**Kick-off: FPV racing quadcopter for the schools league**

The regional education authority is starting a drone racing league and will buy by open tender. It wants a small quadcopter that pupils fly by live digital video. The lowest compliant price wins, and spares are priced with the aircraft. Pupils will crash daily, and teachers will do the repairs.

We plan for 300 aircraft a year.

**What it must do**
- Three-inch class: room for propellers up to 76 mm. We choose the ones supplied.
- Mass without battery: 70 g at most.
- Two-cell packs, 7.4 V, up to 45 g, with XT30 plugs. The schools already own them in several sizes.
- Full thrust at least 3.5 times the flying weight with the heaviest pack, in bursts of up to 5 s.
- Within a 240 mm circle with the largest propellers turning, and 70 mm high without the pack, to suit the league's transport cases.
- Camera angle adjustable by hand from level to 50 degrees up.
- All motors stop on a disarm command or loss of the control link.
- Used in sports halls and on dry fields, 0 to 40 °C.

**What it must fit**
- Digital video unit: 25.5 mm square M2 pattern.
- Camera: 14 mm wide, one M2 thread each side.
- The league's older analogue transmitters, up to 5 g: 16 mm square M2 pattern.

**Repair**
The frame parts that break most often must be changed at the trackside in 20 minutes with simple hand tools.

**Cost**
Aim for 300 euros per aircraft in parts and labour. The frame, without electronics, should stay under 15 euros.

**Means**
We have turning, 3D printing, sheet cutting, bending and electronics assembly in house. Regular suppliers cover moulding, casting, composites, stamping, anodising and circuit boards.

The designer's answer:

## What the numbers ask for

I plan for 62 g dry. The motors take 17.8 g, the propellers 2.8 g, and the video unit, camera and antennas 9.1 g. That leaves 32 g for frame, flight board, wiring and fasteners.

With the 45 g pack the aircraft weighs 107 g, or 1.05 N. Thrust must reach 3.5 × 1.05 = 3.7 N, or 0.92 N a rotor. At four times its weight in thrust, the pack pulls on its fixing with 0.045 × 9.81 × 4 = 1.8 N.

## Rotors: how large, and how far apart

Each propeller sits directly on its motor. I take a bought 1202.5 motor of 11,000 rpm/V and 8 A peak. It gives 0.87 mN m/A, so 7.0 mN m at peak.

| Propeller | Thrust at 7.5 A | Four rotors / weight |
|---|---|---|
| 63.5 mm, three blades | 1.05 N (estimate) | 4.0 |
| 76 mm, same shape | 1.05 / 1.2 = 0.88 N | 3.3, too little |

The smaller one is supplied. It needs 36,000 rpm and 7.5 × 0.87 = 6.5 mN m. Thrust on the bearings is only 1 N.

This winding is too fast for the full pack voltage. Full throttle needs 36,000/11,000 + 8 × 0.15 = 4.5 V, so the controller limits output: to 64% of a sagging 7 V pack, and to less of a fuller one.

The frame must still clear 76 mm propellers. With 138 mm between opposite motors, a 76 mm disc passes the camera mounts by 1.8 mm. At 134 mm it would touch them.

## A frame that breaks cheaply

| Choice | Taken | Rejected |
|---|---|---|
| Arms | Two identical pairs, two screws each | One-piece X: every broken arm scraps a 112 mm square piece. Four single arms: each needs two screws to stop it turning, eight in all |
| Sheet | Phenolic laminate | Carbon laminate: far stiffer and stronger, but several times the price, and it conducts beside the antennas and solder joints |
| Boards | Turned 45 degrees | Square to the frame: their screws would stand 1 mm from the arm screws |

The 15 euro frame aim and the priced spares decide for phenolic. The arms are 3 mm thick and 5 mm wide. At full thrust the narrow root sees 1.05 × 46.5 / (5 × 3² / 6) = 6.5 MPa. With a modulus of 7 GPa the motor rises by 0.5 mm over 48.6 mm of free length.

In a crash, at an assumed 100 MPa, an arm breaks at 100 × 7.5 / 46.5 = 16 N. The arms are therefore the spare part.

Two 1.5 mm plates clamp the arm pairs. Across the middle they carry at most 2 × 1.05 × 48.8 = 102 N mm. Even if they bend separately, that is 102 / (5.0 + 4.1) = 11 MPa.

## Three posts that do several jobs

Three 18 mm posts join the main plate to the cover and bridge. The front two also carry the camera mounts, and the rear one carries the antenna holder. These printed sleeves are trapped between the plates and need no screws of their own.

The camera pivots 10 mm above the main plate. It swings until its rear plug housing meets the cover at 15 degrees below level, or the main plate at 62 degrees above. Screw friction holds the angle.

The video antenna is 41 mm long. Standing on the bridge it would reach 70.5 mm, over the limit. Let down through the bridge into the holder, it ends at 62.5 mm.

The cover carries the 16 mm analogue pattern. The bridge above it leaves those holes open. Beside the front pair its edge has two round notches, 4.5 mm across, for the screw heads; a plain edge would overlap them by 0.1 mm.

## Pack below, boards above

The pack hangs under the frame. On top it would need a wide deck that shuts in the video board's heat. A rubber strap passes through two slots in the bottom plate and runs between the arm pairs. It closes to a 65 mm loop and stretches round packs of different sizes.

The 33 mm flight board combines controller, receiver and four speed controllers, and sits on silicone grommets. Threaded spacers are run down until the grommets are squeezed. The top nuts then jam the video board against the spacers, so tightening them adds no load to the rubber.

## Pieces and processes

At 300 a year no piece repays a mould.

| Piece | Material | Process, and what it asks |
|---|---|---|
| Arm pair, main plate, bottom plate, cover, bridge | Phenolic laminate, 3, 1.5 or 1 mm | Routed flat in one set-up; round inside corners |
| Post | Aluminium 6061-T6 | Turned, tapped from both ends, anodised |
| Spacer | Acetal | Turned, tapped through |
| Camera mounts, antenna holder | PA12 | Printed upright, for round bores |
| Battery pad | Foam | Cut flat from sheet |
| Flight board | FR4 | Etched and assembled |

Motors, propellers, video unit, camera, antennas, strap, grommets, plugs and fasteners are bought.

## Leads

Three 0.9 mm leads lie on each arm under cloth tape. They run round the side of the stack and are soldered to the further pads on that side. Motor plugs of this size have contacts listed for 1 A. They would carry about 2 A in the hover and 8 A in bursts, and could burn. A tie through two slots in the tail holds the capacitor and takes the pull off the battery leads.

At full throttle the motors draw 4 × 8 × 0.64 = 20.5 A from the pack, and the boards a little more. The XT30 is rated 15 A, with 30 A peak.

The camera lead hangs in a slack bow for the whole tilt. The video board's power plug has a loop of slack, so that it can be drawn.

## Assembly and the trackside repair

1. Press four nuts into the main plate; add stack screws and posts.
2. Thread the strap through the bottom plate. Clamp the arm pairs with four screws and stick on the pads.
3. Fit motors, flight board and capacitor, solder the leads, then fit the antenna holder.
4. Run down the spacers; add the video board, then the camera with its mounts.
5. Fit cover and bridge, then the video antenna, plug first.
6. Load the settings and test without propellers. Press the propellers on last, with the arm propped right under the motor: the push takes about 22 N, and a free arm breaks at 16 N.

To change an arm pair, undo four arm screws through the holes in the pads, lower the bottom plate, peel the tape and move two motors with eight screws. One 1.3 mm key does it all. The boards stay in place, with the leads soldered on.

## Check against the brief

| Target | Verdict |
|---|---|
| 76 mm propellers | Met; 1.8 mm to the camera mounts, 21.6 mm between discs |
| 70 g dry | Not shown yet: 62 g is planned, but the 32 g left for frame, flight board, wiring and fasteners must still be added up |
| 45 g two-cell pack, XT30 | Plug met; the strap's hold on the schools' packs is to be tested |
| Thrust 3.5 times weight | 4.0 estimated; to be tested |
| 5 s bursts, 0 to 40 °C | To be tested at both ends |
| 240 mm circle, 70 mm high | Met: 214 and 62.5 mm |
| Tilt, level to 50 degrees | Met: −15 to 62 degrees |
| Stop on disarm or lost link | To be tested |
| Video unit and camera patterns | Met: 25.5 mm square for M2; 14 mm between the ears, with an M2 screw each side |
| 16 mm analogue pattern | Met: the holes match, and the bridge's notches leave (4.5 − 3.5) / 2 = 0.5 mm round the screw heads of the front pair; this takes up the routing error and 0.1 mm of play each for bridge, cover and screw |
| Arm change in 20 minutes | To be tested |
| 300 and 15 euros | Not costed; phenolic sheet, one arm outline and mould-free processes serve them. Parts, labour and spares must be priced before the tender |

Weak spots:
- The motor leads are soldered, so changing a motor takes a soldering iron.
- The output limit is a setting. It must be loaded before the first flight. Fixed at 64%, it would let more than 8 A through while the pack stays above 7 V. The controller therefore scales it to the measured pack voltage, so that a motor never gets more than 4.5 V. A slower winding would need less motor current. With 76 mm propellers even 4.5 V would drive more than 8 A, so a lower limit must be worked out and loaded before they are flown.
- Phenolic arms are soft. With 5.2 g at the end and 2.1 N/mm, an arm rings near 100 Hz, which the controller's filters must allow for. For harder racing the same outlines can be cut from carbon.
- The flight board needs moving air at full throttle. Its temperature after a burst at 40 °C is still to be worked out; if too high, it needs a heat sink.
- The printed mounts have 0.2 mm of play on their posts.
- The receiver antenna's ends lie about 7 mm below the rear blades. A crash could bring them together, so the holder must be widened to support them, or the antenna moved clear.
- There is no switch; pulling the plug isolates. A lead shorted in a crash could start a fire first, so the plus lead needs a fuse right beside the plug. That need is missed: the fuse is still to be chosen by test, as it must carry the 5 s bursts and blow on a short. The model that follows has none, which bars its release.

design.py (build123d, millimetres) builds the pieces and their assembly, and ends with product, the parts list, where each made piece names the folder of its shop programs. Its other words: bodies: what moves as one, the first standing still; joins: how the copies of a body hold; joints: a tree, each at 0 in the pose drawn; holds_by: the pair that keeps a setting, or hand, or load; stops: copies that meet at the end of a range; cables: drawn only; order: each copy with the way it comes from, and how far; show: about six seconds of the product at work; in_place: wound, tied or threaded where it sits; yearly: how many are made in a year; spec: the ratings, loads, sizes and flows of such a product; drives: what moves each axis; tools: tool points with their payload; balances: it walks, flies, swims or balances. Part 1 of 2:

FILE: design.py
"""3-inch digital FPV racing quadcopter. x forward, y left, z up; the origin lies on the floor under the board stack."""

import math

from build123d import *


# Frame
WHEELBASE = 138  # motor to motor, across the diagonal
MOTOR_R = WHEELBASE / 2
ARM_ANGLES = (45, -45, -135, 135)  # front left, front right, rear right, rear left
ARM_T, PLATE_T, COVER_T = 3, 1.5, 1
PAD_X, PAD_L, PAD_W, PAD_T, PAD_HOLE = 11, 9, 31, 3, 3.8  # two battery pads, each holed round two screw heads
POST_D, POST_L, POST_THREAD, POST_CHAMFER = 3.5, 18, 5.5, 0.3
Z_BOTTOM = PAD_T
Z_ARM = Z_BOTTOM + PLATE_T
Z_MAIN = Z_ARM + ARM_T
Z_DECK = Z_MAIN + PLATE_T
Z_COVER = Z_DECK + POST_L
Z_BRIDGE = Z_COVER + COVER_T
Z_TOP = Z_BRIDGE + PLATE_T
M2, M2_PITCH, M2_CLEAR = 2, 0.4, 2.2
NOSE_X, NOSE_Y, TAIL_X = 31.5, 10, -41.5
POSTS = [(NOSE_X, NOSE_Y), (NOSE_X, -NOSE_Y), (TAIL_X, 0)]
BOLT = 12  # the arm screws stand at (+-12, +-12)
BOLTS = [(i * BOLT, j * BOLT) for i in (1, -1) for j in (1, -1)]
STACK, STACK_TURN = 25.5, 45  # 25.5 mm board pattern, turned corner forward
STACK_R = STACK / math.sqrt(2)
STACKS = [(STACK_R, 0), (0, STACK_R), (-STACK_R, 0), (0, -STACK_R)]
ARM_W, ARM_PAD_D, SHAFT_CLEAR, BOLT_LOBE = 5, 14.4, 4.2, 3.4
ARM_EDGE = [(19.5, 3.6, 4), (22.5, ARM_W / 2, 5), (50, ARM_W / 2, 80), (66, 5.3, 0)]  # along the arm, half width, corner radius
ARM_WEB = (6.5, 14.5)  # the web that joins the two arms of a pair
NUT_HOLE, NUT_D, NUT_H = 3.2, 4.2, 1.5
DECK_WINDOW, BOTTOM_WINDOW = 24, (21, 14, 3)  # lightening holes under the boards
STRAP_SLOT_Y, STRAP_SLOT = 10.5, (13, 1.2)  # the strap is threaded through two slots that its ribs and stud don't slip through
EYELET_X, EYELET_PITCH, EYELET_D = 2.6, 16, 4.2  # 16 mm transmitter pattern
EYELETS = [(EYELET_X + i * EYELET_PITCH / 2, j * EYELET_PITCH / 2) for i in (1, -1) for j in (1, -1)]
# Outlines, as lobes (x, y, radius, bay to the next) from nose to tail
DECK_LOBES = [(NOSE_X, NOSE_Y, 2.9, 20), (BOLT, BOLT, BOLT_LOBE, 12), (0, STACK_R, 3.2, 12), (-BOLT, BOLT, BOLT_LOBE, 45), (TAIL_X + 4, 2, 3.2, -12)]
DECK_TAIL, DECK_CHIN, DECK_BAY_R = (TAIL_X, 0, 3.2), (36.5, 0, 3), 40
BRIDGE_LOBES = [(NOSE_X, NOSE_Y, 3, 125), (TAIL_X + 2.5, 3.1, 1.6, 60)]
COVER_LOBES = [(NOSE_X, NOSE_Y, 3, 30), (19, 7.7, 3, -150), (0, 6.1, 3, 1.5), (*EYELETS[2], EYELET_D / 2, 1.5), (-9.5, 3.6, 3, 55), (TAIL_X + 4, 0.7, 2.6, -30)]
TOP_TAIL, BRIDGE_BAY_R, COVER_BAY_R = (TAIL_X, 0, 2.8), 7.1, 7.6
HEAD_NOTCH_D = 4.5  # notches in the bridge's edge, round the screw heads in the front eyelets
SLOT_W = 1.5
BRIDGE_BOWS = [((12.3, 2.8), (10.5, -0.2), (11.5, -3.6)), ((19, -0.6), (17.5, -2), (18.4, -3.7)),
               ((21.6, 2.8), (22.7, 1.3), (21.7, -0.3)), ((21.7, -0.3), (22.3, -2.1), (21.1, -3.6))]
BRIDGE_BAR, BRIDGE_DOT = ((15.7, 4.8), (14.4, -3.8)), (19.2, 2.5)

# Motor 1202.5, a bought unit with 9 teeth and 12 poles; heights count from the top of the arm
FOOT_PCD, FOOT_T, FOOT_LOBE, FOOT_BAY = 9, 2, 1.9, 2  # four M2 on a 9 mm circle
FOOT_HOLES = [(FOOT_PCD / 2 * math.cos(math.radians(a)), FOOT_PCD / 2 * math.sin(math.radians(a))) for a in (45, 135, 225, 315)]
SHOULDER_D, TUBE_D, TUBE_TOP, TUBE_CHAMFER, Z_STATOR = 6.2, 5.2, 5.9, 0.1, 3.2
RECESS_D, RECESS_H = 5.6, 1.6  # room for the lower bearing's flange and the clip
BEARING_BORE, BEARING_D, BEARING_W, BEARING_FLANGE_D, BEARING_FLANGE_T = 1.5, 4, 2, 5, 0.6  # F681XZZ
RACE_D, BALLS, BALL_D, BALL_R = 2.5, 6, 0.7, 1.38
Z_BEARING_LOW, Z_BEARING_HIGH = RECESS_H - BEARING_FLANGE_T, TUBE_TOP + BEARING_FLANGE_T
TEETH, STATOR_D, STATOR_H = 9, 12, 2.5
STATOR_BORE, YOKE_R, TOOTH_W, SHOE_R, SLOT_MOUTH, SLOT_CORNER = TUBE_D + 0.05, 3.3, 1.1, 5.2, 1, 0.2
COIL = [(3.55, 2.3, 3.6), (5.15, 3.2, 3.9)]  # radius, width and height of a coil at its two ends
TAIL_R, Z_TAIL = 4.7, 0.9  # where the leads leave the winding
POLES, MAGNET_R, MAGNET_ARC, MAGNET_H = 12, 6.2, 24, 3
BELL_D, RING_BORE, Z_RING, RING_TOP, RING_CHAMFER = 15.4, 14.4, 2.7, 7.6, 0.15
Z_CAP, CAP_RIM, CAP_CROWN, CAP_TOP, CAP_BOSS_D, CAP_BORE = 6.8, 8, 8.7, 9, 7.8, 2
SPIGOT_D = RING_BORE
WINDOWS, WINDOW_IN, WINDOW_OUT, SPOKE_W, WINDOW_CORNER, WINDOW_BEVEL = 6, 4.4, 6.5, 1.7, 0.7, 30
SHAFT_D, SHAFT_END, SHAFT_TOP, COLLAR_D, SEAT_D = 1.5, -0.4, 14, 2.4, CAP_BORE + 0.015
JOURNAL_D, BEARING_SEAT = BEARING_BORE - 0.005, BEARING_D - 0.01
CLIP_D, CLIP_T, CLIP_THROAT, GROOVE_D = 3, 0.3, 1, 1.2  # DIN 6799, size 1.2
WASHER_T, END_FLOAT = 0.3, 0.05  # the shim is picked to leave this float
GROOVE_W = 0.4
Z_CLIP = Z_BEARING_LOW - WASHER_T - CLIP_T
GROOVE_TOP = Z_CLIP - END_FLOAT + GROOVE_W

# Drive. The controller scales its output limit to the measured pack voltage, and so caps the mean voltage on a motor at what its peak takes: 3.3 V of back-EMF and 1.2 V in winding, leads and bridge
MOTOR_KV, MOTOR_OHMS, RATED_AMPS, PEAK_AMPS, TOP_RPM = 11000, 0.15, 5, 8, 36000
PACK_VOLTS, PACK_EMPTY = 7.4, 7
OUTPUT_LIMIT = round(100 * (TOP_RPM / MOTOR_KV + PEAK_AMPS * MOTOR_OHMS) / PACK_EMPTY)  # per cent, at the empty pack's voltage

# Propeller, bought: 2.5 x 1.2 inch, three blades
PROP_D, PROP_PITCH, BLADES, ROOT_ANGLE = 63.5, 30.5, 3, 26
HUB_D, HUB_H, HUB_DRAFT = 9.2, 5, 0.06
# The bore centres the hub, and three short ribs, each in a flute, grip the shaft; a thumb pushes it on with about 22 N
HUB_BORE, RIBS, RIB_W, RIB_L, RIB_CRUSH, FLUTE_D, FLUTE_AT = SHAFT_D + 0.01, 3, 0.3, 1.5, 0.1, 0.7, 0.6
HUB_HOLE_D, HUB_HOLE_PITCH = 2, 5
BLADE_CAMBER, TRAILING_EDGE = 0.05, 0.08  # of the chord; mm
BLADE = [(3.4, 2.4, -2.4, 1.3), (6, 3.2, -3, 0.95), (9, 3.7, -3.4, 0.7), (13, 3.9, -3.5, 0.6), (18, 3.7, -3.3, 0.55), (23, 3.3, -3, 0.5), (27, 2.8, -2.7, 0.4), (29.5, 2.3, -2.5, 0.35),
         (30.9, 1.7, -2.4, 0.3), (PROP_D / 2 - 0.1, 0.6, -2.3, 0.2)]  # radius, leading edge, trailing edge, thickness
FOIL = [(0, 0), (0.02, 0.4), (0.1, 0.78), (0.3, 1), (0.6, 0.76), (0.85, 0.36)]  # share of the chord from the leading edge, share of the thickness
SPINS = (1, -1, 1, -1)  # 1: anticlockwise from above
PROP_ANGLES = (99, 13, 49, 40)
HUB_HOLE_ANGLE = -20

# Board stack; a board's own x points to the front left
BOARD_W, BOARD_T, BOARD_HOLE = 33, 1, 3
NUT_M2_H, GROMMET_D, GROMMET_LIP = 1.6, 4.5, 1.4  # a lip as fitted, squeezed by about 15%
Z_GROMMET = Z_DECK + NUT_M2_H
Z_BOARD = Z_GROMMET + GROMMET_LIP
Z_SPACER = Z_BOARD + BOARD_T + GROMMET_LIP
SPACER_D, SPACER_L = 4, 6.2
Z_VIDEO = Z_SPACER + SPACER_L
VIDEO_W, VIDEO_T, SHIELD_H = 30, 1, 1.8
PLUG_GRIP, PLUG_LIP = 0.04, 1
MOTOR_PAD_OUT, MOTOR_PAD_SIDE, MOTOR_PAD_PITCH, MOTOR_HOLE = 15.2, 6.7, 1.25, 0.5  # three pads for the leads of each motor
MOTOR_PADS = [(0, 1), (-90, -1), (180, 1), (90, -1)]  # front left, front right, rear right, rear left: the edge, and the side of its middle
BATTERY_PADS, BATTERY_HOLE = [(-4, 14.2), (-8.2, 14.2)], 1.8  # plus, minus
CAPACITOR_PADS, CAPACITOR_HOLE = [(-2.9, 11.3), (-5.4, 11.3)], 0.7
VIDEO_PADS, VIDEO_HOLE = [(-0.6 + 1.3 * k, -15.3) for k in range(4)], 0.5  # transmit, receive, ground, 5 V
LINK_X, LINK_PITCH, LINK_W, LINK_H, LINK_DEEP = -0.5, 1.2, 6.6, 2.2, 4.2  # four-pin socket under the video board's edge
RX_SOCKET, VIDEO_SOCKET = (-13.6, 7.9), (-1, 12.8)  # the antennas' snap-on sockets

# Camera, antennas and leads
CAMERA_X, CAMERA_Z, CAMERA_TILT, CAMERA_BAY = 36.5, 19, 15, 14  # 14 mm camera bay
CAMERA_BACK = 4  # the back of the camera's body lies 4 behind its pivot
OUTLET_BACK, OUTLET_Z, OUTLET_W, OUTLET_H = 10.5, 2, 9, 7  # the housing of the lead's plug on the camera's back
MOUNT_D, MOUNT_BORE, MOUNT_LEAD_IN = 5.4, POST_D + 0.2, 0.3  # a sliding fit on the post
EAR_T, EAR_R, EAR_FLANK_R, EAR_ROUND, EAR_BLEND = 2, 2.7, 18, 0.8, 1.2
EAR_PAD_D, SCREW_SEAT_D = 3.6, 3.7  # flat seats for the camera's boss and for the screw's head
ANTENNA_X, STEM_D, STEM_HOLE, Z_STEM, Z_NECK, ANTENNA_TOP, ANTENNA_D = -36.8, 3.5, 3.8, 21.5, 46, 62.5, 14.6
DIPOLE_X, DIPOLE_Y, DIPOLE_Z, DIPOLE_D, DIPOLE_L = -37.4, 2, 10.7, 1.6, 52
HOLDER_D, HOLDER_FOOT_W, HOLDER_FOOT_H, STEM_GRIP = 5.8, 10, 3.6, 0.1
COAX_PLUG_D, COAX_PLUG_L, CHANNEL_W = 2.2, 4, 2.6  # the plug passes the holes for the stem, and the holder's channel
TIE_Z, TIE_W, TIE_T, BAND_Z, BAND_W, BAND_T = 23.2, 2.5, 1, 20.5, 2, 0.3
CAPACITOR_X, CAPACITOR_D, CAPACITOR_L, CAPACITOR_PITCH = -31.5, 6.3, 8, 2.5
LEAD_D, LEAD_PITCH, POWER_D, COAX_D, CAMERA_LEAD_D = 0.9, 0.95, 2.3, 1.1, 1.2
LEAD_TURN_R, LEAD_CORNER, HOOK_R, HOOK_LEAN, HOOK_OUT, HOOK_H = 5.4, (0, 17.6), 2.9, 48, 5.4, 1.7
Z_CROSSING = (10.9, 9.8)  # the rear motors' leads pass over the front ones' beside the stack
# A tie through two slots in the tail holds the capacitor, and takes the pull off the battery leads beside it
RELIEF_X, RELIEF_Y, Z_CAPACITOR = -27.5, 3.9, Z_DECK + CAPACITOR_D / 2
RELIEF_SLOTS = [((RELIEF_X - TIE_W / 2, side * RELIEF_Y), (RELIEF_X + TIE_W / 2, side * RELIEF_Y)) for side in (1, -1)]
RELIEF_LEADS = [((CAPACITOR_D + POWER_D) / 2 * math.cos(math.radians(a)), Z_CAPACITOR + (CAPACITOR_D + POWER_D) / 2 * math.sin(math.radians(a))) for a in (36, 5)]  # y and z of plus and minus
TAPE_FROM, TAPE_L, TAPE_T = 24, 18.5, 0.3
SLEEVE_FROM, SLEEVE_L, SLEEVE_W, SLEEVE_H = 56.5, 6, 3.7, 1.8
STRAP_W, STRAP_T, BUTTON_Y, TONGUE_END = 11.5, 1, -29.5, 43
Z_STUD, Z_UNDER, Z_OVER = 3.8, Z_BOTTOM - STRAP_T / 2, Z_ARM + STRAP_T / 2
STRAP_RUN = [(-36, Z_STUD, 0), (-23.5, Z_STUD, 8), (-17, Z_UNDER, 8), (-STRAP_SLOT_Y, Z_UNDER, 0.7), (-STRAP_SLOT_Y, Z_OVER, 0.7), (STRAP_SLOT_Y, Z_OVER, 0.7), (STRAP_SLOT_Y, Z_UNDER, 0.7),
             (24, Z_UNDER, 12), (35.5, STRAP_T / 2, 12), (TONGUE_END + 1, STRAP_T / 2, 0)]  # y, height and bend radius of its middle
XT_W, XT_H, XT_L, XT_PITCH, XT_KEY, XT_COLLAR = 10.2, 5.2, 11.5, 5, 1.4, 1  # XT30
XT_AT, XT_YAW, XT_ROLL = (-46.9, -5.4), -99, 50

UP = (Align.CENTER, Align.CENTER, Align.MIN)


def turned(point, degrees):
    """A point or direction turned about the z axis."""
    return tuple(Vector(point).rotate(Axis.Z, degrees))


def lobed(lobes):
    """A face that runs anticlockwise round lobes (x, y, radius, bay); bay is the radius of the hollow arc on to the next lobe, negative if it bulges."""
    bays = []
    for (x0, y0, r0, bay), (x1, y1, r1, _) in zip(lobes, lobes[1:] + lobes[:1]):
        a, b = Vector(x0, y0), Vector(x1, y1)
        span, way = (b - a).length, (b - a).normalized()
        along = ((r0 + bay) ** 2 - (r1 + bay) ** 2 + span**2) / (2 * span)
        centre = a + way * along + Vector(way.Y, -way.X) * math.copysign(math.sqrt((r0 + bay) ** 2 - along**2), bay)
        start, end = a + (centre - a) * r0 / (r0 + bay), b + (centre - b) * r1 / (r1 + bay)
        bays.append(Edge.make_three_point_arc(start, centre + ((start + end) / 2 - centre).normalized() * abs(bay), end))
    rounds = [Edge.make_tangent_arc(a @ 1, a % 1, b @ 0) for a, b in zip(bays, bays[1:] + bays[:1])]
    return Face(Wire([edge for pair in zip(bays, rounds) for edge in pair]))


def both_sides(left, tail, nose_bay):
    """The lobes of a plate from those of its left side, nose first, and the one on its tail."""
    return left + [(*tail, left[-1][3])] + [(x, -y, r, bay) for (x, y, r, _), bay in zip(left[::-1], [lobe[3] for lobe in left[-2::-1]] + [nose_bay])]


def corners_near(sketch, points, reach):
    return [v for v in sketch.vertices() if any((Vector(v) - Vector(p)).length < reach for p in points)]


def rounded_outline(corners):
    """A face inside corners (x, y, radius)."""
    with BuildSketch(mode=Mode.PRIVATE) as outline:
        with BuildLine():
            FilletPolyline(*[p[:2] for p in corners], radius=[p[2] for p in corners], close=True)
        make_face()
    return outline.sketch


def with_pads(face, pads, d):
    """Adds a round end at each motor, and blends it into the arm."""
    with BuildSketch(mode=Mode.PRIVATE) as plan:
        add(face)
        with Locations(*pads):
            Circle(d / 2)
        fillet([v for v in corners_near(plan, pads, d / 2 + 0.01) if Vector(v).length < MOTOR_R and abs(abs(v.X) - abs(v.Y)) > 1], 8)
    return plan.sketch


def along_arm(edge, angle):
    """Corners out along one side of an arm and back along the other."""
    return [(*turned((s, w), angle)[:2], r) for s, w, r in edge + [(s, -w, r) for s, w, r in edge[::-1]]]




def make_arm_pair():
    """Two arms and their web; the same piece serves front and rear."""
    back, front = ARM_WEB
    root = ARM_EDGE[0][1]
    half = [(back, back + root * math.sqrt(2), 4), *along_arm(ARM_EDGE, ARM_ANGLES[0]), (front, front - root * math.sqrt(2), 3)]
    pads = [turned((MOTOR_R, 0), a) for a in ARM_ANGLES[:2]]
    with BuildPart() as part:
        extrude(with_pads(rounded_outline(half + [(x, -y, r) for x, y, r in half[::-1]]), pads, ARM_PAD_D), amount=ARM_T, dir=(0, 0, 1))
        with Locations(*BOLTS[:2]):
            Hole(M2_CLEAR / 2)
        with Locations(*[Location(p, a) for p, a in zip(pads, ARM_ANGLES)]):
            Hole(SHAFT_CLEAR / 2)
            with Locations(*FOOT_HOLES):
                Hole(M2_CLEAR / 2)
    return part.part


def make_main_plate():
    with BuildPart() as part:
        with BuildSketch():
            add(lobed([*both_sides(DECK_LOBES, DECK_TAIL, DECK_BAY_R), (*DECK_CHIN, DECK_BAY_R)]))
            for slot in RELIEF_SLOTS:
                SlotArc(Edge.make_line(*slot), SLOT_W, mode=Mode.SUBTRACT)
        extrude(amount=PLATE_T)
        Hole(DECK_WINDOW / 2)
        with Locations(*POSTS, *STACKS):
            Hole(M2_CLEAR / 2)
        with Locations(*BOLTS):
            Hole(NUT_HOLE / 2)
    return part.part


def make_bottom_plate():
    """Clamps the arm pairs against the main plate and carries the strap"""
    with BuildPart() as part:
        with BuildSketch():
            add(lobed([(*turned((BOLT, BOLT), a)[:2], BOLT_LOBE, 40) for a in (0, 90, 180, 270)]))
            RectangleRounded(*BOTTOM_WINDOW, mode=Mode.SUBTRACT)
            with GridLocations(0, 2 * STRAP_SLOT_Y, 1, 2):
                SlotOverall(*STRAP_SLOT, mode=Mode.SUBTRACT)
        extrude(amount=PLATE_T)
        with Locations(*BOLTS):
            Hole(M2_CLEAR / 2)
    return part.part


def make_cover():
    with BuildPart() as part:
        with BuildSketch():
            add(lobed(both_sides(COVER_LOBES, TOP_TAIL, COVER_BAY_R)))
        extrude(amount=COVER_T)
        with Locations(*POSTS, *EYELETS):
            Hole(M2_CLEAR / 2)
        with Locations((ANTENNA_X, 0)):
            Hole(STEM_HOLE / 2)
    return part.part


def make_bridge():
    with BuildPart() as part:
        with BuildSketch():
            add(lobed(both_sides(BRIDGE_LOBES, TOP_TAIL, BRIDGE_BAY_R)))
            with Locations(*EYELETS[:2]):
                Circle(HEAD_NOTCH_D / 2, mode=Mode.SUBTRACT)
            for bow in BRIDGE_BOWS:
                SlotArc(Edge.make_three_point_arc(*bow), SLOT_W, mode=Mode.SUBTRACT)
            SlotCenterPoint((Vector(BRIDGE_BAR[0]) + Vector(BRIDGE_BAR[1])) / 2, BRIDGE_BAR[0], SLOT_W, mode=Mode.SUBTRACT)
        extrude(amount=PLATE_T)
        with Locations(*POSTS):
            Hole(M2_CLEAR / 2)
        with Locations((ANTENNA_X, 0)):
            Hole(STEM_HOLE / 2)
        with Locations(BRIDGE_DOT):
            Hole(SLOT_W / 2)
    return part.part


def make_post():
    """Tapped M2 from both ends, into one through hole."""
    with BuildPart() as part:
        Cylinder(POST_D / 2, POST_L, align=UP)
        chamfer(part.edges().filter_by(GeomType.CIRCLE), POST_CHAMFER)
        Hole((M2 - M2_PITCH) / 2)
        with Locations((0, 0, 0), (0, 0, POST_L - POST_THREAD)):
            Cylinder(M2 / 2, POST_THREAD, align=UP, mode=Mode.SUBTRACT)
    return part.part


def make_battery_pad():
    with BuildPart() as part:
        with BuildSketch():
            with Locations((PAD_X, 0)):
                RectangleRounded(PAD_L, PAD_W, BOLT_LOBE)
        extrude(amount=PAD_T)
        with Locations(*BOLTS[:2]):
            Hole(PAD_HOLE / 2)
    return part.part




def post_bore():
    """The bore of a sleeve, with a lead-in at its lower end."""
    with BuildPart(mode=Mode.PRIVATE) as bore:
        Cylinder(MOUNT_BORE / 2, POST_L, align=UP)
        Cone(MOUNT_BORE / 2 + MOUNT_LEAD_IN, MOUNT_BORE / 2, 2 * MOUNT_LEAD_IN, align=UP)
    return bore.part


def make_camera_mount_left():
    """A round sleeve on the post, with a small ear for the camera's screw. The pad inside the ear is the side of the 14 mm camera bay."""
    wall, pivot = CAMERA_BAY / 2 - NOSE_Y, Vector(CAMERA_X - NOSE_X, CAMERA_Z - Z_DECK)
    face, root = wall + EAR_T, MOUNT_D / 2 + 0.1
    with BuildPart() as part:
        with BuildSketch() as plan:
            Circle(MOUNT_D / 2)
            with Locations((0, face)):
                Rectangle(2 * pivot.X, MOUNT_D / 2 + face, align=(Align.MIN, Align.MAX))
            fillet(corners_near(plan, [(MOUNT_D / 2, face)], 0.5), EAR_BLEND)
        extrude(amount=POST_L)
        with BuildSketch(Plane.XZ):
            add(lobed([(pivot.X, pivot.Y, EAR_R, EAR_FLANK_R), (0, POST_L, root, -200), (0, 0, root, EAR_FLANK_R)]))
        extrude(amount=MOUNT_D, both=True, mode=Mode.INTERSECT)
        fillet([edge for edge in part.edges() if edge.center().X > root and edge.bounding_box().size.X > 0.1], EAR_ROUND)
        with BuildSketch(Plane.XZ.offset(-wall)):
            with Locations(pivot):
                Circle(EAR_PAD_D / 2)
        extrude(amount=-EAR_T)
        add(post_bore(), mode=Mode.SUBTRACT)
        with Locations(Plane((pivot.X, face, pivot.Y), z_dir=(0, 1, 0))):
            Hole(M2_CLEAR / 2)
            Cylinder(SCREW_SEAT_D / 2, EAR_BLEND, align=UP, mode=Mode.SUBTRACT)
    return part.part


def make_camera_mount_right():
    with BuildPart() as part:
        add(make_camera_mount_left())
        mirror(about=Plane.XZ, mode=Mode.REPLACE)
    return part.part


def holder_grooves():
    """The dipole and its lead drop into these grooves in the holder's underside, which the main plate closes"""
    x, high = DIPOLE_X - TAIL_X, DIPOLE_Z - Z_DECK
    with BuildPart(mode=Mode.PRIVATE) as grooves:
        with BuildSketch(Plane.XZ):
            with Locations((x, 0)):
                SlotCenterToCenter(2 * high, DIPOLE_D + 0.3, rotation=90)
        extrude(amount=HOLDER_FOOT_W, both=True)
        with Locations((x, -DIPOLE_Y, 0)):
            Box(HOLDER_D, COAX_D + 0.7, high + COAX_D / 2 + 0.25, align=(Align.MIN, Align.CENTER, Align.MIN))
    return grooves.part


def make_antenna_holder():
    """A sleeve on the rear post. Its head grips the video antenna's stem, and its foot the receiver's dipole."""
    reach, grip = ANTENNA_X - TAIL_X, Z_STEM - Z_DECK
    with BuildPart() as part:
        with BuildSketch():
            with Locations((reach / 2, 0)):
                SlotCenterToCenter(reach, HOLDER_D)
        extrude(amount=POST_L)
        with BuildSketch():
            with Locations((DIPOLE_X - TAIL_X, 0)):
                RectangleRounded(5, HOLDER_FOOT_W, 1.5)
        extrude(amount=HOLDER_FOOT_H)
        add(post_bore(), mode=Mode.SUBTRACT)
        with Locations((reach, 0, grip)):
            Cylinder((STEM_D - STEM_GRIP) / 2, POST_L, align=UP, mode=Mode.SUBTRACT)
        # An open channel down the front lets the antenna's plug and lead out, and lets the tie close the head; the stem stands on its shoulders
        with BuildSketch(Plane.XY.offset(HOLDER_FOOT_H + 2)):
            with Locations((reach + HOLDER_D / 2, 0)):
                SlotCenterToCenter(HOLDER_D, CHANNEL_W)
        extrude(amount=POST_L, mode=Mode.SUBTRACT)
        add(holder_grooves(), mode=Mode.SUBTRACT)
    return part.part


# Motor


def make_motor_base():
    with BuildPart() as part:
        with BuildSketch():
            add(lobed([(x, y, FOOT_LOBE, FOOT_BAY) for x, y in FOOT_HOLES]))
        extrude(amount=FOOT_T)
        Cylinder(SHOULDER_D / 2, Z_STATOR, align=UP)
        Cylinder(TUBE_D / 2, TUBE_TOP, align=UP)
        Hole(BEARING_SEAT / 2)
        chamfer(part.faces().sort_by(Axis.Z)[-1].edges(), TUBE_CHAMFER)
        Cylinder(RECESS_D / 2, RECESS_H, align=UP, mode=Mode.SUBTRACT)
        with Locations(*FOOT_HOLES):
            Hole(M2 / 2)
    return part.part


def stator_slot():
    """Corners (x, y, radius) of the slot between two teeth; it lies about the x axis and runs out past the rim."""
    half = 180 / TEETH
    root, shoe = (turned((r, -TOOTH_W / 2), half)[:2] for r in (YOKE_R, SHOE_R))
    lip = shoe[0] + (shoe[1] - SLOT_MOUTH / 2) * math.tan(math.radians(half))
    side = [(*root, SLOT_CORNER), (*shoe, SLOT_CORNER), (lip, SLOT_MOUTH / 2, SLOT_CORNER), (STATOR_D / 2 + 0.5, SLOT_MOUTH / 2, SLOT_CORNER)]
    return [(x, -y, r) for x, y, r in side] + side[::-1]


def make_stator():
    """The stack of laminations, drawn with the coat of epoxy that insulates its slots."""
    with BuildPart() as part:
        with BuildSketch():
            Circle(STATOR_D / 2)
            Circle(STATOR_BORE / 2, mode=Mode.SUBTRACT)
            with PolarLocations(0, TEETH):
                add(rounded_outline(stator_slot()), mode=Mode.SUBTRACT)
        extrude(amount=STATOR_H)
    return part.part


def make_winding():
    """Nine coils, every third on one phase, with their cross-overs and three tails."""
    middle = Z_STATOR + STATOR_H / 2
    with BuildPart() as coil:
        for radius, wide, high in COIL:
            with BuildSketch(Plane((-radius, 0, middle), x_dir=(0, 1, 0), z_dir=(1, 0, 0))):
                RectangleRounded(wide, high, 0.8)
        loft()
        with Locations((0, 0, middle)):
            Box(STATOR_D, TOOTH_W + 0.04, STATOR_H + 0.04, mode=Mode.SUBTRACT)
    with BuildPart() as part:
        with PolarLocations(0, TEETH):
            add(coil.part)
        with BuildSketch(Plane.XY.offset(Z_STATOR - 0.7)):
            Circle(YOKE_R + 0.55)
            Circle(YOKE_R, mode=Mode.SUBTRACT)
        extrude(amount=0.4)
        with Locations(*[(-TAIL_R, k * LEAD_PITCH, Z_TAIL - 0.3) for k in (-1, 0, 1)]):
            Cylinder(0.3, Z_STATOR - Z_TAIL, align=UP)
    return part.part


def make_bearing_outer():
    """Outer ring, flange and shields; the flange lies on z = 0."""
    with BuildPart() as part:
        Cylinder(BEARING_D / 2, BEARING_W, align=UP)
        Cylinder(BEARING_FLANGE_D / 2, BEARING_FLANGE_T, align=UP)
        Hole(RACE_D / 2 + 0.05)
        with Locations((0, 0, BEARING_W / 2)):
            Torus(BALL_R, BALL_D / 2 + 0.02, mode=Mode.SUBTRACT)
    return part.part


def make_bearing_inner():
    """Inner ring and balls."""
    with BuildPart() as part:
        Cylinder(RACE_D / 2, BEARING_W, align=UP)
        with Locations((0, 0, BEARING_W / 2)), PolarLocations(BALL_R, BALLS):
            Sphere(BALL_D / 2, rotation=(0, 90, 0))
        Hole(BEARING_BORE / 2)
    return part.part


def shaft_profile():
    """(diameter, z) from the clip end to the propeller end."""
    return [(JOURNAL_D - 0.3, SHAFT_END), (JOURNAL_D, SHAFT_END + 0.15), (JOURNAL_D, GROOVE_TOP - GROOVE_W), (GROOVE_D, GROOVE_TOP - GROOVE_W), (GROOVE_D, GROOVE_TOP),
            (JOURNAL_D, GROOVE_TOP), (JOURNAL_D, Z_BEARING_HIGH), (COLLAR_D, Z_BEARING_HIGH), (COLLAR_D, Z_CAP), (SEAT_D, Z_CAP), (SEAT_D, CAP_TOP - 0.4),
            (SHAFT_D, CAP_TOP - 0.1), (SHAFT_D, SHAFT_TOP - 0.2), (SHAFT_D - 0.4, SHAFT_TOP)]


def make_shaft():
    with BuildPart() as part:
        with BuildSketch(Plane.XZ):
            Polygon((0, SHAFT_END), *[(d / 2, z) for d, z in shaft_profile()], (0, SHAFT_TOP), align=None)
        revolve(axis=Axis.Z)
    return part.part


def cap_profile():
    """(diameter, z) from the propeller seat out and down to the underside."""
    return [(CAP_BOSS_D, CAP_TOP), (CAP_BOSS_D + 0.6, CAP_CROWN), (BELL_D, CAP_RIM), (BELL_D, RING_TOP), (SPIGOT_D, RING_TOP), (SPIGOT_D, Z_CAP)]


def make_bell_cap():
    with BuildSketch(Plane.XY.offset(RING_TOP)) as windows:
        Circle(WINDOW_OUT)
        Circle(WINDOW_IN, mode=Mode.SUBTRACT)
        with PolarLocations(WINDOW_OUT / 2, WINDOWS):
            Rectangle(WINDOW_OUT + 1, SPOKE_W, mode=Mode.SUBTRACT)
        fillet([v for v in windows.vertices()], WINDOW_CORNER)
    with BuildPart() as part:
        with BuildSketch(Plane.XZ):
            Polygon((0, Z_CAP), *[(d / 2, z) for d, z in cap_profile()[::-1]], (0, CAP_TOP), align=None)
        revolve(axis=Axis.Z)
        extrude(windows.sketch, amount=CAP_TOP, dir=(0, 0, -1), mode=Mode.SUBTRACT)
        extrude(windows.sketch, amount=CAP_CROWN - RING_TOP, dir=(0, 0, 1), taper=-WINDOW_BEVEL, mode=Mode.SUBTRACT)
        Hole(CAP_BORE / 2)
        # Two M2 holes for propellers that are screwed on
        with GridLocations(HUB_HOLE_PITCH, 0, 2, 1):
            Hole(M2 / 2)
    return part.part


def make_flux_ring():
    with BuildPart() as part:
        Cylinder(BELL_D / 2, RING_TOP - Z_RING, align=UP)
        Hole(RING_BORE / 2)
        chamfer(part.faces().sort_by(Axis.Z)[-1].inner_wires()[0].edges(), RING_CHAMFER)
    return part.part


def make_magnet():
    with BuildPart() as part:
        with BuildSketch(Plane.XZ):
            with Locations((MAGNET_R, 0)):
                Rectangle(RING_BORE / 2 - 0.02 - MAGNET_R, MAGNET_H, align=(Align.MIN, Align.CENTER))
        revolve(axis=Axis.Z, revolution_arc=MAGNET_ARC)
    return part.part


def make_shaft_washer():
    with BuildPart() as part:
        Cylinder(COLLAR_D / 2, WASHER_T, align=UP)
        Hole(SHAFT_D / 2 + 0.02)
    return part.part


def make_shaft_clip():
    """Its mouth faces +x, and flares so that it can be pushed on sideways inside the base's recess."""
    throat = math.sqrt(GROOVE_D**2 - CLIP_THROAT**2) / 2
    lip = [(0, CLIP_THROAT / 2), (throat + 0.05, CLIP_THROAT / 2), (CLIP_D / 2, CLIP_THROAT + 0.2)]
    with BuildPart() as part:
        with BuildSketch():
            Circle(CLIP_D / 2)
            Circle(GROOVE_D / 2, mode=Mode.SUBTRACT)
            Polygon(*[(x, -y) for x, y in lip], *lip[::-1], align=None, mode=Mode.SUBTRACT)
        extrude(amount=CLIP_T)
    return part.part


# Propeller


def foil(radius, lead, trail, thick):
    """Points (y, z) round the blade's cambered section at that radius: from the trailing edge over the back, round the nose and along the face."""
    slope, chord = min(PROP_PITCH / (2 * math.pi * radius), math.tan(math.radians(ROOT_ANGLE))), lead - trail
    shape = [*FOIL, (1, TRAILING_EDGE / thick)]
    shape = shape[::-1] + [(t, -share) for t, share in shape[1:]]
    return [(lead - t * chord, HUB_H / 2 + (lead - t * chord) * slope + 4 * BLADE_CAMBER * chord * t * (1 - t) + share * thick / 2) for t, share in shape]


def make_propeller_ccw():
    with BuildPart() as blade:
        for station in BLADE:
            with BuildSketch(Plane.YZ.offset(station[0])):
                with BuildLine():
                    skin = Spline(*foil(*station))
                    Line(skin @ 1, skin @ 0)
                make_face()
        loft()
    with BuildPart() as part:
        with BuildSketch(Plane.XZ) as hub:
            Polygon((0, 0), (HUB_D / 2 - HUB_DRAFT, 0), (HUB_D / 2, HUB_H / 2), (HUB_D / 2 - HUB_DRAFT, HUB_H), (0, HUB_H), align=None)
            fillet(corners_near(hub, [(HUB_D / 2, HUB_H), (HUB_D / 2, 0)], 1), 0.4)
        revolve(axis=Axis.Z)
        with PolarLocations(0, BLADES):
            add(blade.part)
        Hole(HUB_BORE / 2)
        with PolarLocations(FLUTE_AT, RIBS, HUB_HOLE_ANGLE + 90):
            Hole(FLUTE_D / 2)
        with BuildSketch(Plane.XY.offset((HUB_H - RIB_L) / 2)):
            with PolarLocations(SHAFT_D / 2 - RIB_CRUSH + RIB_W, RIBS, HUB_HOLE_ANGLE + 90):
                SlotOverall(2 * RIB_W, RIB_W)
        extrude(amount=RIB_L)
        Cone(HUB_BORE / 2 + 0.3, HUB_BORE / 2 - 0.1, 0.8, align=UP, mode=Mode.SUBTRACT)
        with PolarLocations(HUB_HOLE_PITCH / 2, 2, HUB_HOLE_ANGLE):
            Hole(HUB_HOLE_D / 2)
    return part.part


def make_propeller_cw():
    with BuildPart() as part:
        add(make_propeller_ccw())
        mirror(about=Plane.XZ, mode=Mode.REPLACE)
    return part.part


# Boards


def motor_pad(corner, across):
    """On the flight board: the point so far across from the middle one of a motor's three pads."""
    edge, side = MOTOR_PADS[corner]
    return turned((MOTOR_PAD_OUT, side * MOTOR_PAD_SIDE + across), edge)[:2]


def make_flight_board():
    with BuildPart() as part:
        with BuildSketch():
            RectangleRounded(BOARD_W, BOARD_W, (BOARD_W - STACK) / 2)
        extrude(amount=BOARD_T)
        with GridLocations(STACK, STACK, 2, 2):
            Hole(BOARD_HOLE / 2)
        with Locations(*[motor_pad(s, k * MOTOR_PAD_PITCH) for s in range(4) for k in (-1, 0, 1)]):
            Hole(MOTOR_HOLE / 2)
        for pads, hole in ((BATTERY_PADS, BATTERY_HOLE), (CAPACITOR_PADS, CAPACITOR_HOLE), (VIDEO_PADS, VIDEO_HOLE)):
            with Locations(*pads):
                Hole(hole / 2)
    return part.part


def make_grommet():
    with BuildPart() as part:
        with Locations((0, 0, 0), (0, 0, GROMMET_LIP + BOARD_T)):
            Cylinder(GROMMET_D / 2, GROMMET_LIP, align=UP)
        Cylinder(BOARD_HOLE / 2, 2 * GROMMET_LIP + BOARD_T, align=UP)
        fillet([e for face in (part.faces().sort_by(Axis.Z)[0], part.faces().sort_by(Axis.Z)[-1]) for e in face.edges()], 0.3)
        Hole(M2 / 2 + 0.02)
    return part.part


def make_spacer():
    """Tapped M2. It is run down its screw until the grommet is squeezed; the top nut then jams the video board against it, and no more load reaches the grommet."""
    with BuildPart() as part:
        Cylinder(SPACER_D / 2, SPACER_L, align=UP)
        Hole(M2 / 2)
    return part.part


def make_video_board():
    """30 x 30 video transmitter on the 25.5 mm pattern, with the parts of its open half and its two sockets."""
    with BuildPart() as part:
        with BuildSketch():
            RectangleRounded(VIDEO_W, VIDEO_W, (VIDEO_W - STACK) / 2)
        extrude(amount=VIDEO_T)
        with GridLocations(STACK, STACK, 2, 2):
            Hole(M2_CLEAR / 2)
        with Locations((-7, -1, VIDEO_T)):
            Box(9, 11, 1, align=UP)
        with Locations((5.5, -12.2, VIDEO_T)):
            Box(8, 3, 1.4, align=UP)
        with Locations((*VIDEO_SOCKET, VIDEO_T)):
            Cylinder(COAX_PLUG_D / 2 - 0.3, 1, align=UP)
    return part.part


def make_video_socket():
    """With a key slot in its floor; the origin is the middle of its mouth, which faces +x."""
    with BuildPart() as part:
        Box(LINK_DEEP, LINK_W, LINK_H, align=(Align.MAX, Align.CENTER, Align.CENTER))
        Box(LINK_DEEP - 1, LINK_W - 1, LINK_H - 0.8, align=(Align.MAX, Align.CENTER, Align.CENTER), mode=Mode.SUBTRACT)
        Box(LINK_DEEP - 1, 1, LINK_H, align=(Align.MAX, Align.CENTER, Align.MAX), mode=Mode.SUBTRACT)
    return part.part


def make_video_plug():
    with BuildPart() as part:
        Box(LINK_DEEP - 1, LINK_W - 1 + PLUG_GRIP, LINK_H - 0.8, align=(Align.MAX, Align.CENTER, Align.CENTER))
        Box(LINK_DEEP - 1, 0.9, LINK_H / 2 - 0.1, align=(Align.MAX, Align.CENTER, Align.MAX))
        Box(PLUG_LIP, LINK_W, LINK_H - 0.2, align=(Align.MIN, Align.CENTER, Align.CENTER))
    return part.part


def make_antenna_plug():
    """Snaps down over its socket; the lead leaves along +x."""
    with BuildPart() as part:
        Cylinder(COAX_PLUG_D / 2, 1.6, align=UP)
        with Locations((0, 0, 1)):
            Box(COAX_PLUG_L - COAX_PLUG_D / 2, COAX_D + 0.2, COAX_D + 0.2, align=(Align.MIN, Align.CENTER, Align.CENTER))
        Cylinder(COAX_PLUG_D / 2 - 0.3 - PLUG_GRIP / 2, 1, align=UP, mode=Mode.SUBTRACT)
    return part.part


def make_video_shield():
    with BuildPart() as part:
        with BuildSketch() as lid:
            with Locations((6.3, 0.2)):
                RectangleRounded(15.4, 20, 1.6)
        extrude(amount=SHIELD_H)
        fillet(part.faces().sort_by(Axis.Z)[-1].edges(), 0.4)
        with BuildSketch(Plane.XY.offset(SHIELD_H)):
            offset(lid.sketch, amount=-1)
            offset(lid.sketch, amount=-1.4, mode=Mode.SUBTRACT)
        extrude(amount=-0.15, mode=Mode.SUBTRACT)
        with Locations((9, 6.5, SHIELD_H - 0.2)):
            Cylinder(1.4, 0.2, align=UP, mode=Mode.SUBTRACT)
    return part.part


def make_video_heat_spreader():
    """Over the processor on the underside"""
    with BuildPart() as part:
        with BuildSketch():
            RectangleRounded(27, 20, 1)
        extrude(amount=-2.6)
    return part.part


def make_video_capacitor():
    with BuildPart() as part:
        Box(1.3, 2, 1.1, align=UP)
    return part.part


def make_video_chip_part():
    with BuildPart() as part:
        Box(0.9, 1.6, 0.6, align=UP)
    return part.part


# Camera, antennas, leads


def make_camera():
    """14 mm camera; x is its optical axis and y its pivot."""
    with BuildPart() as part:
        for x, deep, wide, high in ((-6.3, 2.3, 11.5, 11.5), (-CAMERA_BACK, 2.6, CAMERA_BAY - 0.2, CAMERA_BAY), (-1.4, 1.6, 8.4, 12)):
            with BuildSketch(Plane.YZ.offset(x)):
                RectangleRounded(wide, high, 1)
            extrude(amount=deep)
        with BuildSketch(Plane.YZ.offset(-OUTLET_BACK)):
            with Locations((0, OUTLET_Z)):
                RectangleRounded(OUTLET_W, OUTLET_H, 1)
        extrude(amount=OUTLET_BACK - CAMERA_BACK)
        with BuildSketch():
            Polygon((0, 0), (7.6, 0), (7.6, 1.5), (7.9, 1.7), (7.9, 2.4), (7.6, 2.6), (7.6, 3.5), (8, 3.7), (8, 4.2), (7.7, 4.5), (4.4, 4.5), (4.2, 3.7), (3.4, 3.7), (3.4, 5), (2, 5), (2, 4.2), (0, 4.2), align=None)
        revolve(axis=Axis.X)
        with BuildSketch(Plane.YZ.offset(2)):
            with PolarLocations(5, 28):
                Rectangle(0.6, 0.45)
        extrude(amount=1.4, mode=Mode.SUBTRACT)
    return part.part


def make_camera_lens():
    with BuildPart() as part:
        with BuildSketch():
            with BuildLine():
                Polyline((8, 0), (7.6, 0), (7.6, 1.4))
                TangentArc((8, 0), (7.6, 1.4), tangent=(0, 1))
            make_face()
        revolve(axis=Axis.X)
    return part.part


def make_camera_boss():
    """Tapped M2; its face is the side of the 14 mm camera."""
    with BuildPart() as part:
        Cylinder(1.4, 2.8, align=(Align.CENTER, Align.CENTER, Align.MAX))
        Hole(M2 / 2)
    return part.part


def make_video_antenna():
    with BuildPart() as part:
        with BuildSketch(Plane.XZ):
            with BuildLine():
                FilletPolyline((0, Z_STEM), (STEM_D / 2, Z_STEM), (STEM_D / 2, Z_NECK), (2.7, Z_NECK + 0.4), (2.7, Z_NECK + 1.5), (ANTENNA_D / 2, Z_NECK + 2), (ANTENNA_D / 2, ANTENNA_TOP - 0.3), (0, ANTENNA_TOP),
                               radius=[0, 0.4, 0, 0.4, 0, 3.2, 3, 0], close=True)
            make_face()
        revolve(axis=Axis.Z)
    return part.part


def make_receiver_antenna():
    with BuildPart() as part:
        Cylinder(DIPOLE_D / 2, DIPOLE_L, rotation=(90, 0, 0))
        fillet(part.edges().filter_by(GeomType.CIRCLE), 0.5)
    return part.part


def make_cable_tie():
    reach = ANTENNA_X - TAIL_X
    with BuildPart() as part:
        with BuildSketch():
            with Locations((reach / 2, 0)):
                SlotCenterToCenter(reach, HOLDER_D + 2 * TIE_T)
                SlotCenterToCenter(reach, HOLDER_D, mode=Mode.SUBTRACT)
        extrude(amount=TIE_W)
        with Locations((reach - 1, HOLDER_D / 2 + 0.2, TIE_W / 2)):
            Box(3.4, 2.8, TIE_W + 1, align=(Align.CENTER, Align.MIN, Align.CENTER))
    return part.part


def make_holder_band():
    """A wrap of tape under the tie; it keeps the coaxial lead in its channel."""
    reach = ANTENNA_X - TAIL_X
    with BuildPart() as part:
        with BuildSketch():
            with Locations((reach / 2, 0)):
                SlotCenterToCenter(reach, HOLDER_D + 2 * BAND_T)
                SlotCenterToCenter(reach, HOLDER_D, mode=Mode.SUBTRACT)
        extrude(amount=BAND_W)
    return part.part


def make_lead_tie():
    """Round the capacitor, both battery leads and the web between the slots; its head lies under the plate."""
    web = 2 * RELIEF_Y - SLOT_W
    with BuildSketch() as bundle:
        with Locations((0, Z_CAPACITOR)):
            Circle(CAPACITOR_D / 2)
        with Locations(*RELIEF_LEADS):
            Circle(POWER_D / 2)
        with Locations((0, Z_DECK + 0.6)):
            Rectangle(web, 0.2)
        make_hull()
        with Locations((0, Z_MAIN)):
            Rectangle(web, PLATE_T + 0.6, align=(Align.CENTER, Align.MIN))
    with BuildPart() as part:
        with BuildSketch(Plane.YZ):
            offset(bundle.sketch, amount=TIE_T)
            add(bundle.sketch, mode=Mode.SUBTRACT)
        extrude(amount=TIE_W / 2, both=True)
        with Locations((0, 0, Z_MAIN - 0.1)):
            Box(TIE_W + 1, 3.4, 2.8, align=(Align.CENTER, Align.CENTER, Align.MAX))
    return part.part


def make_capacitor():
    with BuildPart() as part:
        Cylinder(CAPACITOR_D / 2, CAPACITOR_L, align=UP)
        fillet(part.edges().filter_by(GeomType.CIRCLE), 0.5)
    return part.part


def xt_section(inset):
    with BuildSketch(Plane.YZ, mode=Mode.PRIVATE) as section:
        Rectangle(XT_W - 2 * inset, XT_H - 2 * inset)
        chamfer(section.vertices().group_by(Axis.X)[0], XT_KEY - inset * 0.6)
        fillet(section.vertices(), 0.8 - inset)
    return section.sketch


def make_battery_plug():
    """XT30 housing; its mouth faces +x."""
    with BuildPart() as part:
        extrude(xt_section(0.35), amount=XT_COLLAR)
        extrude(Pos(XT_L, 0, 0) * xt_section(0), amount=XT_COLLAR - XT_L)
        with Locations(*[(XT_COLLAR + 0.8 * k, XT_KEY / 2, side * XT_H / 2) for k in (1, 2, 3) for side in (1, -1)]):
            Box(0.35, XT_PITCH + 1, 0.3, mode=Mode.SUBTRACT)
        extrude(Pos(XT_L, 0, 0) * xt_section(0.6), amount=-7, mode=Mode.SUBTRACT)
        with Locations(*[Plane((0, k * XT_PITCH / 2, 0), z_dir=(1, 0, 0)) for k in (1, -1)]):
            Hole(1)
    return part.part


def make_battery_pin():
    with BuildPart() as part:
        with BuildSketch(Plane.YZ):
            Circle(1)
        extrude(amount=XT_L - 1)
        fillet(part.edges().sort_by(Axis.X)[-1], 0.6)
    return part.part


def make_tape():
    """Cloth tape round an arm and its three leads; x runs along the arm."""
    def section(t):
        side, top = ARM_W / 2 + t, 1.5 * LEAD_PITCH + 0.1 + t
        return (-side, -t), (side, -t), (side, ARM_T + t / 2), (top, ARM_T + LEAD_D + 0.2 + t), (-top, ARM_T + LEAD_D + 0.2 + t), (-side, ARM_T + t / 2)
    with BuildPart() as part:
        with BuildSketch(Plane.YZ) as band:
            Polygon(*section(TAPE_T), align=None)
            fillet(band.vertices(), TAPE_T)
            Polygon(*section(0), align=None, mode=Mode.SUBTRACT)
        extrude(amount=TAPE_L)
    return part.part


def make_lead_sleeve():
    with BuildPart() as part:
        with BuildSketch(Plane.YZ):
            SlotOverall(SLEEVE_W, SLEEVE_H)
            SlotOverall(SLEEVE_W - 0.6, SLEEVE_H - 0.6, mode=Mode.SUBTRACT)
        extrude(amount=SLEEVE_L)
    return part.part


def make_strap():
    """It closes to a loop of 65, and stretches by 10 to 40% round the pack."""
    start, deck = BUTTON_Y - STRAP_W / 2, Z_STUD + STRAP_T / 2
    with BuildPart() as part:
        with BuildSketch(Plane.YZ):
            with BuildLine():
                middle = FilletPolyline(*[p[:2] for p in STRAP_RUN], radius=[p[2] for p in STRAP_RUN[1:-1]])
            SlotArc(middle, STRAP_T)
        extrude(amount=STRAP_W, both=True)
        with BuildSketch():
            with Locations((0, (start + TONGUE_END) / 2)):
                SlotOverall(TONGUE_END - start, STRAP_W, rotation=90)
            with Locations((0, 24)):
                SlotOverall(16, 2.2, rotation=90, mode=Mode.SUBTRACT)
        extrude(amount=Z_MAIN, mode=Mode.INTERSECT)
        with Locations((0, BUTTON_Y, deck)):
            Cylinder(1.5, 1.1, align=UP)
        with Locations((0, BUTTON_Y, deck + 1.1)):
            Cylinder(4.4, 1.9, align=UP)
        fillet(part.faces().sort_by(Axis.Z)[-1].edges(), 0.4)
        with Locations((0, 37.2, STRAP_T / 2), (0, 39.2, STRAP_T / 2)):
            Box(4, 0.9, STRAP_T / 2 + 0.4, align=UP)
    return part.part


# Fasteners


def button_screw(length):
    """M2 button head with a 1.3 mm hexagon socket; the head bears on z = 0."""
    with BuildPart() as part:
        with BuildSketch(Plane.XZ):
            with BuildLine():
                Polyline((0.9, 1.1), (0, 1.1), (0, -length), (M2 / 2 - 0.2, -length), (M2 / 2, 0.2 - length), (M2 / 2, 0), (1.75, 0), (1.75, 0.25))
                RadiusArc((1.75, 0.25), (0.9, 1.1), -1.6)
            make_face()
        revolve(axis=Axis.Z)
        with BuildSketch(Plane.XY.offset(0.2)):
            RegularPolygon(0.65, 6, major_radius=False)
        extrude(amount=1, mode=Mode.SUBTRACT)
    return part.part


def make_short_screw():
    return button_screw(5)


def make_camera_screw():
    return button_screw(4)


def make_post_screw():
    return button_screw(6)


def make_arm_screw():
    return button_screw(8)


def make_stack_screw():
    return button_screw(16)

def make_nut():
    with BuildPart() as part:
        with BuildSketch():
            RegularPolygon(2, 6, major_radius=False)
        extrude(amount=NUT_M2_H)
        with BuildSketch(Plane.XZ):
            Polygon((M2 / 2, 0), (2, 0), (2.4, 0.3), (2.4, NUT_M2_H - 0.3), (2, NUT_M2_H), (M2 / 2, NUT_M2_H), align=None)
        revolve(axis=Axis.Z, mode=Mode.INTERSECT)
    return part.part


def make_top_nut():
    return make_nut()


def make_press_nut():
    with BuildPart() as part:
        Cylinder(NUT_D / 2, NUT_H, align=UP)
        chamfer(part.edges().sort_by(Axis.Z)[-1], 0.2)
        Cylinder(NUT_HOLE / 2 + 0.015, PLATE_T - 0.2, align=(Align.CENTER, Align.CENTER, Align.MAX))
        Hole(M2 / 2)
    return part.part


# Places
FLIP = Rot(180, 0, 0)
ARMS = [Rot(0, 0, a) for a in ARM_ANGLES]
MOTORS = [arm * Pos(MOTOR_R, 0, Z_MAIN) for arm in ARMS]
ROTORS = [Location(motor.position, a) for motor, a in zip(MOTORS, PROP_ANGLES)]
BEARINGS = [motor * seat for motor in MOTORS for seat in (Pos(0, 0, Z_BEARING_LOW), Pos(0, 0, Z_BEARING_HIGH) * FLIP)]
BOARD = Location((0, 0, Z_BOARD), STACK_TURN)
VIDEO = Location((0, 0, Z_VIDEO), STACK_TURN)
FRONT_LEFT_PADS = BOARD * Location((*motor_pad(0, 0), BOARD_T), MOTOR_PADS[0][0])
LINK = VIDEO * Location((LINK_X, -VIDEO_W / 2, -LINK_H / 2), -90)
ANTENNA_PLUG = VIDEO * Location((*VIDEO_SOCKET, VIDEO_T), 150)
CAMERA = Pos(CAMERA_X, 0, CAMERA_Z) * Rot(0, -CAMERA_TILT, 0)
CAMERA_SIDES = [CAMERA * Rot(-90 * side, 0, 0) * Pos(0, 0, CAMERA_BAY / 2) for side in (1, -1)]
XT = Pos(*XT_AT, XT_W / 2 * math.sin(math.radians(XT_ROLL)) + (XT_H / 2 - XT_KEY) * math.cos(math.radians(XT_ROLL))) * Rot(0, 0, XT_YAW) * Rot(XT_ROLL, 0, 0)
VIDEO_CAPACITORS = [(-8.5, -8.6), (-6.2, -8.6), (-3.9, -8.6), (-13, -4)]
VIDEO_PARTS = [(x, -12.6) for x in (-8.8, -7, -5.2, -3.4, -1.6)] + [(-13.2, y) for y in (-8, -1, 1.5, 4, 6.5)] + [(x, 12.8) for x in (3, 4.8, 6.6, 8.4)]

if __name__ == "__main__":
    arm_pair, post, pad, base, stator, winding = make_arm_pair(), make_post(), make_battery_pad(), make_motor_base(), make_stator(), make_winding()
    outer, inner, shaft, cap, ring, magnet = make_bearing_outer(), make_bearing_inner(), make_shaft(), make_bell_cap(), make_flux_ring(), make_magnet()
    washer, clip, ccw, cw = make_shaft_washer(), make_shaft_clip(), make_propeller_ccw(), make_propeller_cw()
    grommet, spacer, tape, sleeve = make_grommet(), make_spacer(), make_tape(), make_lead_sleeve()
    short_screw, post_screw, arm_screw, stack_screw, nut, press_nut = make_short_screw(), make_post_screw(), make_arm_screw(), make_stack_screw(), make_nut(), make_press_nut()
    top_nut, boss, camera_screw, pin, video_capacitor, video_part = make_top_nut(), make_camera_boss(), make_camera_screw(), make_battery_pin(), make_video_capacitor(), make_video_chip_part()
    assembly = Compound(children=[
        Pos(0, 0, Z_MAIN) * make_main_plate(),  # Main plate-1
        *[Location((0, 0, Z_ARM), a) * arm_pair for a in (0, 180)],  # Arm pair
        Pos(0, 0, Z_BOTTOM) * make_bottom_plate(),  # Bottom plate-1
        *[Rot(0, 0, a) * pad for a in (0, 180)],  # Battery pad
        Pos(0, 0, 0) * make_strap(),  # Strap-1
        *[Pos(x, y, Z_DECK) * press_nut for x, y in BOLTS],  # Press nut
        *[Pos(x, y, Z_BOTTOM) * FLIP * arm_screw for x, y in BOLTS],  # Arm screw
        *[Pos(x, y, Z_DECK) * post for x, y in POSTS],  # Post
        *[Pos(x, y, Z_MAIN) * FLIP * post_screw for x, y in POSTS],  # Post screw
        *[Pos(x, y, Z_TOP) * post_screw for x, y in POSTS],  # Post screw
        Pos(0, 0, Z_COVER) * make_cover(),  # Cover-1
        Pos(0, 0, Z_BRIDGE) * make_bridge(),  # Bridge-1
        *[motor * base for motor in MOTORS],  # Motor base
        *[motor * Pos(x, y, -ARM_T) * FLIP * short_screw for motor in MOTORS for x, y in FOOT_HOLES],  # Short screw
        *[motor * Pos(0, 0, Z_STATOR) * stator for motor in MOTORS],  # Stator
        *[motor * winding for motor in MOTORS],  # Winding
        *[seat * outer for seat in BEARINGS],  # Bearing outer
        *[seat * inner for seat in BEARINGS],  # Bearing inner
        *[rotor * shaft for rotor in ROTORS],  # Shaft
        *[rotor * Rot(0, 0, spin * HUB_HOLE_ANGLE) * cap for rotor, spin in zip(ROTORS, SPINS)],  # Bell cap
        *[rotor * Pos(0, 0, Z_RING) * ring for rotor in ROTORS],  # Flux ring
        *[rotor * Location((0, 0, Z_STATOR + STATOR_H / 2), k * 360 / POLES) * magnet for rotor in ROTORS for k in range(POLES)],  # Magnet
        *[rotor * Pos(0, 0, Z_CLIP + CLIP_T) * washer for rotor in ROTORS],  # Shaft washer
        *[rotor * Pos(0, 0, Z_CLIP) * clip for rotor in ROTORS],  # Shaft clip
        *[rotor * Pos(0, 0, CAP_TOP) * ccw for rotor in ROTORS[0::2]],  # Propeller CCW
        *[rotor * Pos(0, 0, CAP_TOP) * cw for rotor in ROTORS[1::2]],  # Propeller CW
        *[arm * Pos(TAPE_FROM, 0, Z_ARM) * tape for arm in ARMS],  # Tape
        *[arm * Pos(SLEEVE_FROM, 0, Z_MAIN + SLEEVE_H / 2) * sleeve for arm in ARMS],  # Lead sleeve
        *[Pos(x, y, Z_MAIN) * FLIP * stack_screw for x, y in STACKS],  # Stack screw
        *[Pos(x, y, Z_DECK) * nut for x, y in STACKS],  # Nut
        *[Pos(x, y, Z_VIDEO + VIDEO_T) * top_nut for x, y in STACKS],  # Top nut
        *[Pos(x, y, Z_GROMMET) * grommet for x, y in STACKS],  # Grommet
        BOARD * make_flight_board(),  # Flight board-1
        Pos(CAPACITOR_X, 0, Z_CAPACITOR) * Rot(0, 90, 0) * make_capacitor(),  # Capacitor-1
        Pos(RELIEF_X, 0, 0) * make_lead_tie(),  # Lead tie-1
        XT * make_battery_plug(),  # Battery plug-1
        *[XT * Pos(0, k * XT_PITCH / 2, 0) * pin for k in (1, -1)],  # Battery pin
        *[Pos(x, y, Z_SPACER) * spacer for x, y in STACKS],  # Spacer
        VIDEO * make_video_board(),  # Video board-1
        VIDEO * Pos(0, 0, VIDEO_T) * make_video_shield(),  # Video shield-1
        VIDEO * make_video_heat_spreader(),  # Video heat spreader-1
        LINK * make_video_socket(),  # Video socket-1
        LINK * make_video_plug(),  # Video plug-1
        ANTENNA_PLUG * make_antenna_plug(),  # Antenna plug-1
        *[VIDEO * Pos(x, y, VIDEO_T) * video_capacitor for x, y in VIDEO_CAPACITORS],  # Video capacitor
        *[VIDEO * Pos(x, y, VIDEO_T) * video_part for x, y in VIDEO_PARTS],  # Video chip part
        Pos(NOSE_X, NOSE_Y, Z_DECK) * make_camera_mount_left(),  # Camera mount left-1
        Pos(NOSE_X, -NOSE_Y, Z_DECK) * make_camera_mount_right(),  # Camera mount right-1
        CAMERA * make_camera(),  # Camera-1
        CAMERA * make_camera_lens(),  # Camera lens-1
        *[side * boss for side in CAMERA_SIDES],  # Camera boss
        *[side * Pos(0, 0, EAR_T) * camera_screw for side in CAMERA_SIDES],  # Camera screw
        Pos(TAIL_X, 0, Z_DECK) * make_antenna_holder(),  # Antenna holder-1
        Pos(ANTENNA_X, 0, 0) * make_video_antenna(),  # Video antenna-1
        Pos(DIPOLE_X, 0, DIPOLE_Z) * make_receiver_antenna(),  # Receiver antenna-1
        Pos(TAIL_X, 0, TIE_Z) * make_cable_tie(),  # Cable tie-1
        Pos(TAIL_X, 0, BAND_Z) * make_holder_band(),  # Holder band-1
    ])

# Cables


def way(place, x, y, z, heading, climb=0):
    """A point of a cable on the frame, and its direction, both given in that place."""
    direction = Vector(1, 0, math.tan(math.radians(climb))).rotate(Axis.Z, heading).normalized()
    point = (place * Pos(x, y, z)).position
    return ["frame", tuple(point), tuple((place * Pos(Vector(x, y, z) + direction)).position - point)]


def round_point(centre, radius, angle):
    return centre[0] + radius * math.cos(math.radians(angle)), centre[1] + radius * math.sin(math.radians(angle))


def hook_way(k, angle):
    """A point of the bend, so many degrees before its end, in which a lead rises to the front left pads."""
    bend = FRONT_LEFT_PADS * Pos(HOOK_OUT, k * MOTOR_PAD_PITCH, HOOK_H) * Rot(-HOOK_LEAN, 0, 0)
    return way(bend, *round_point((0, HOOK_R), HOOK_R, angle - 90), 0, angle + 180)
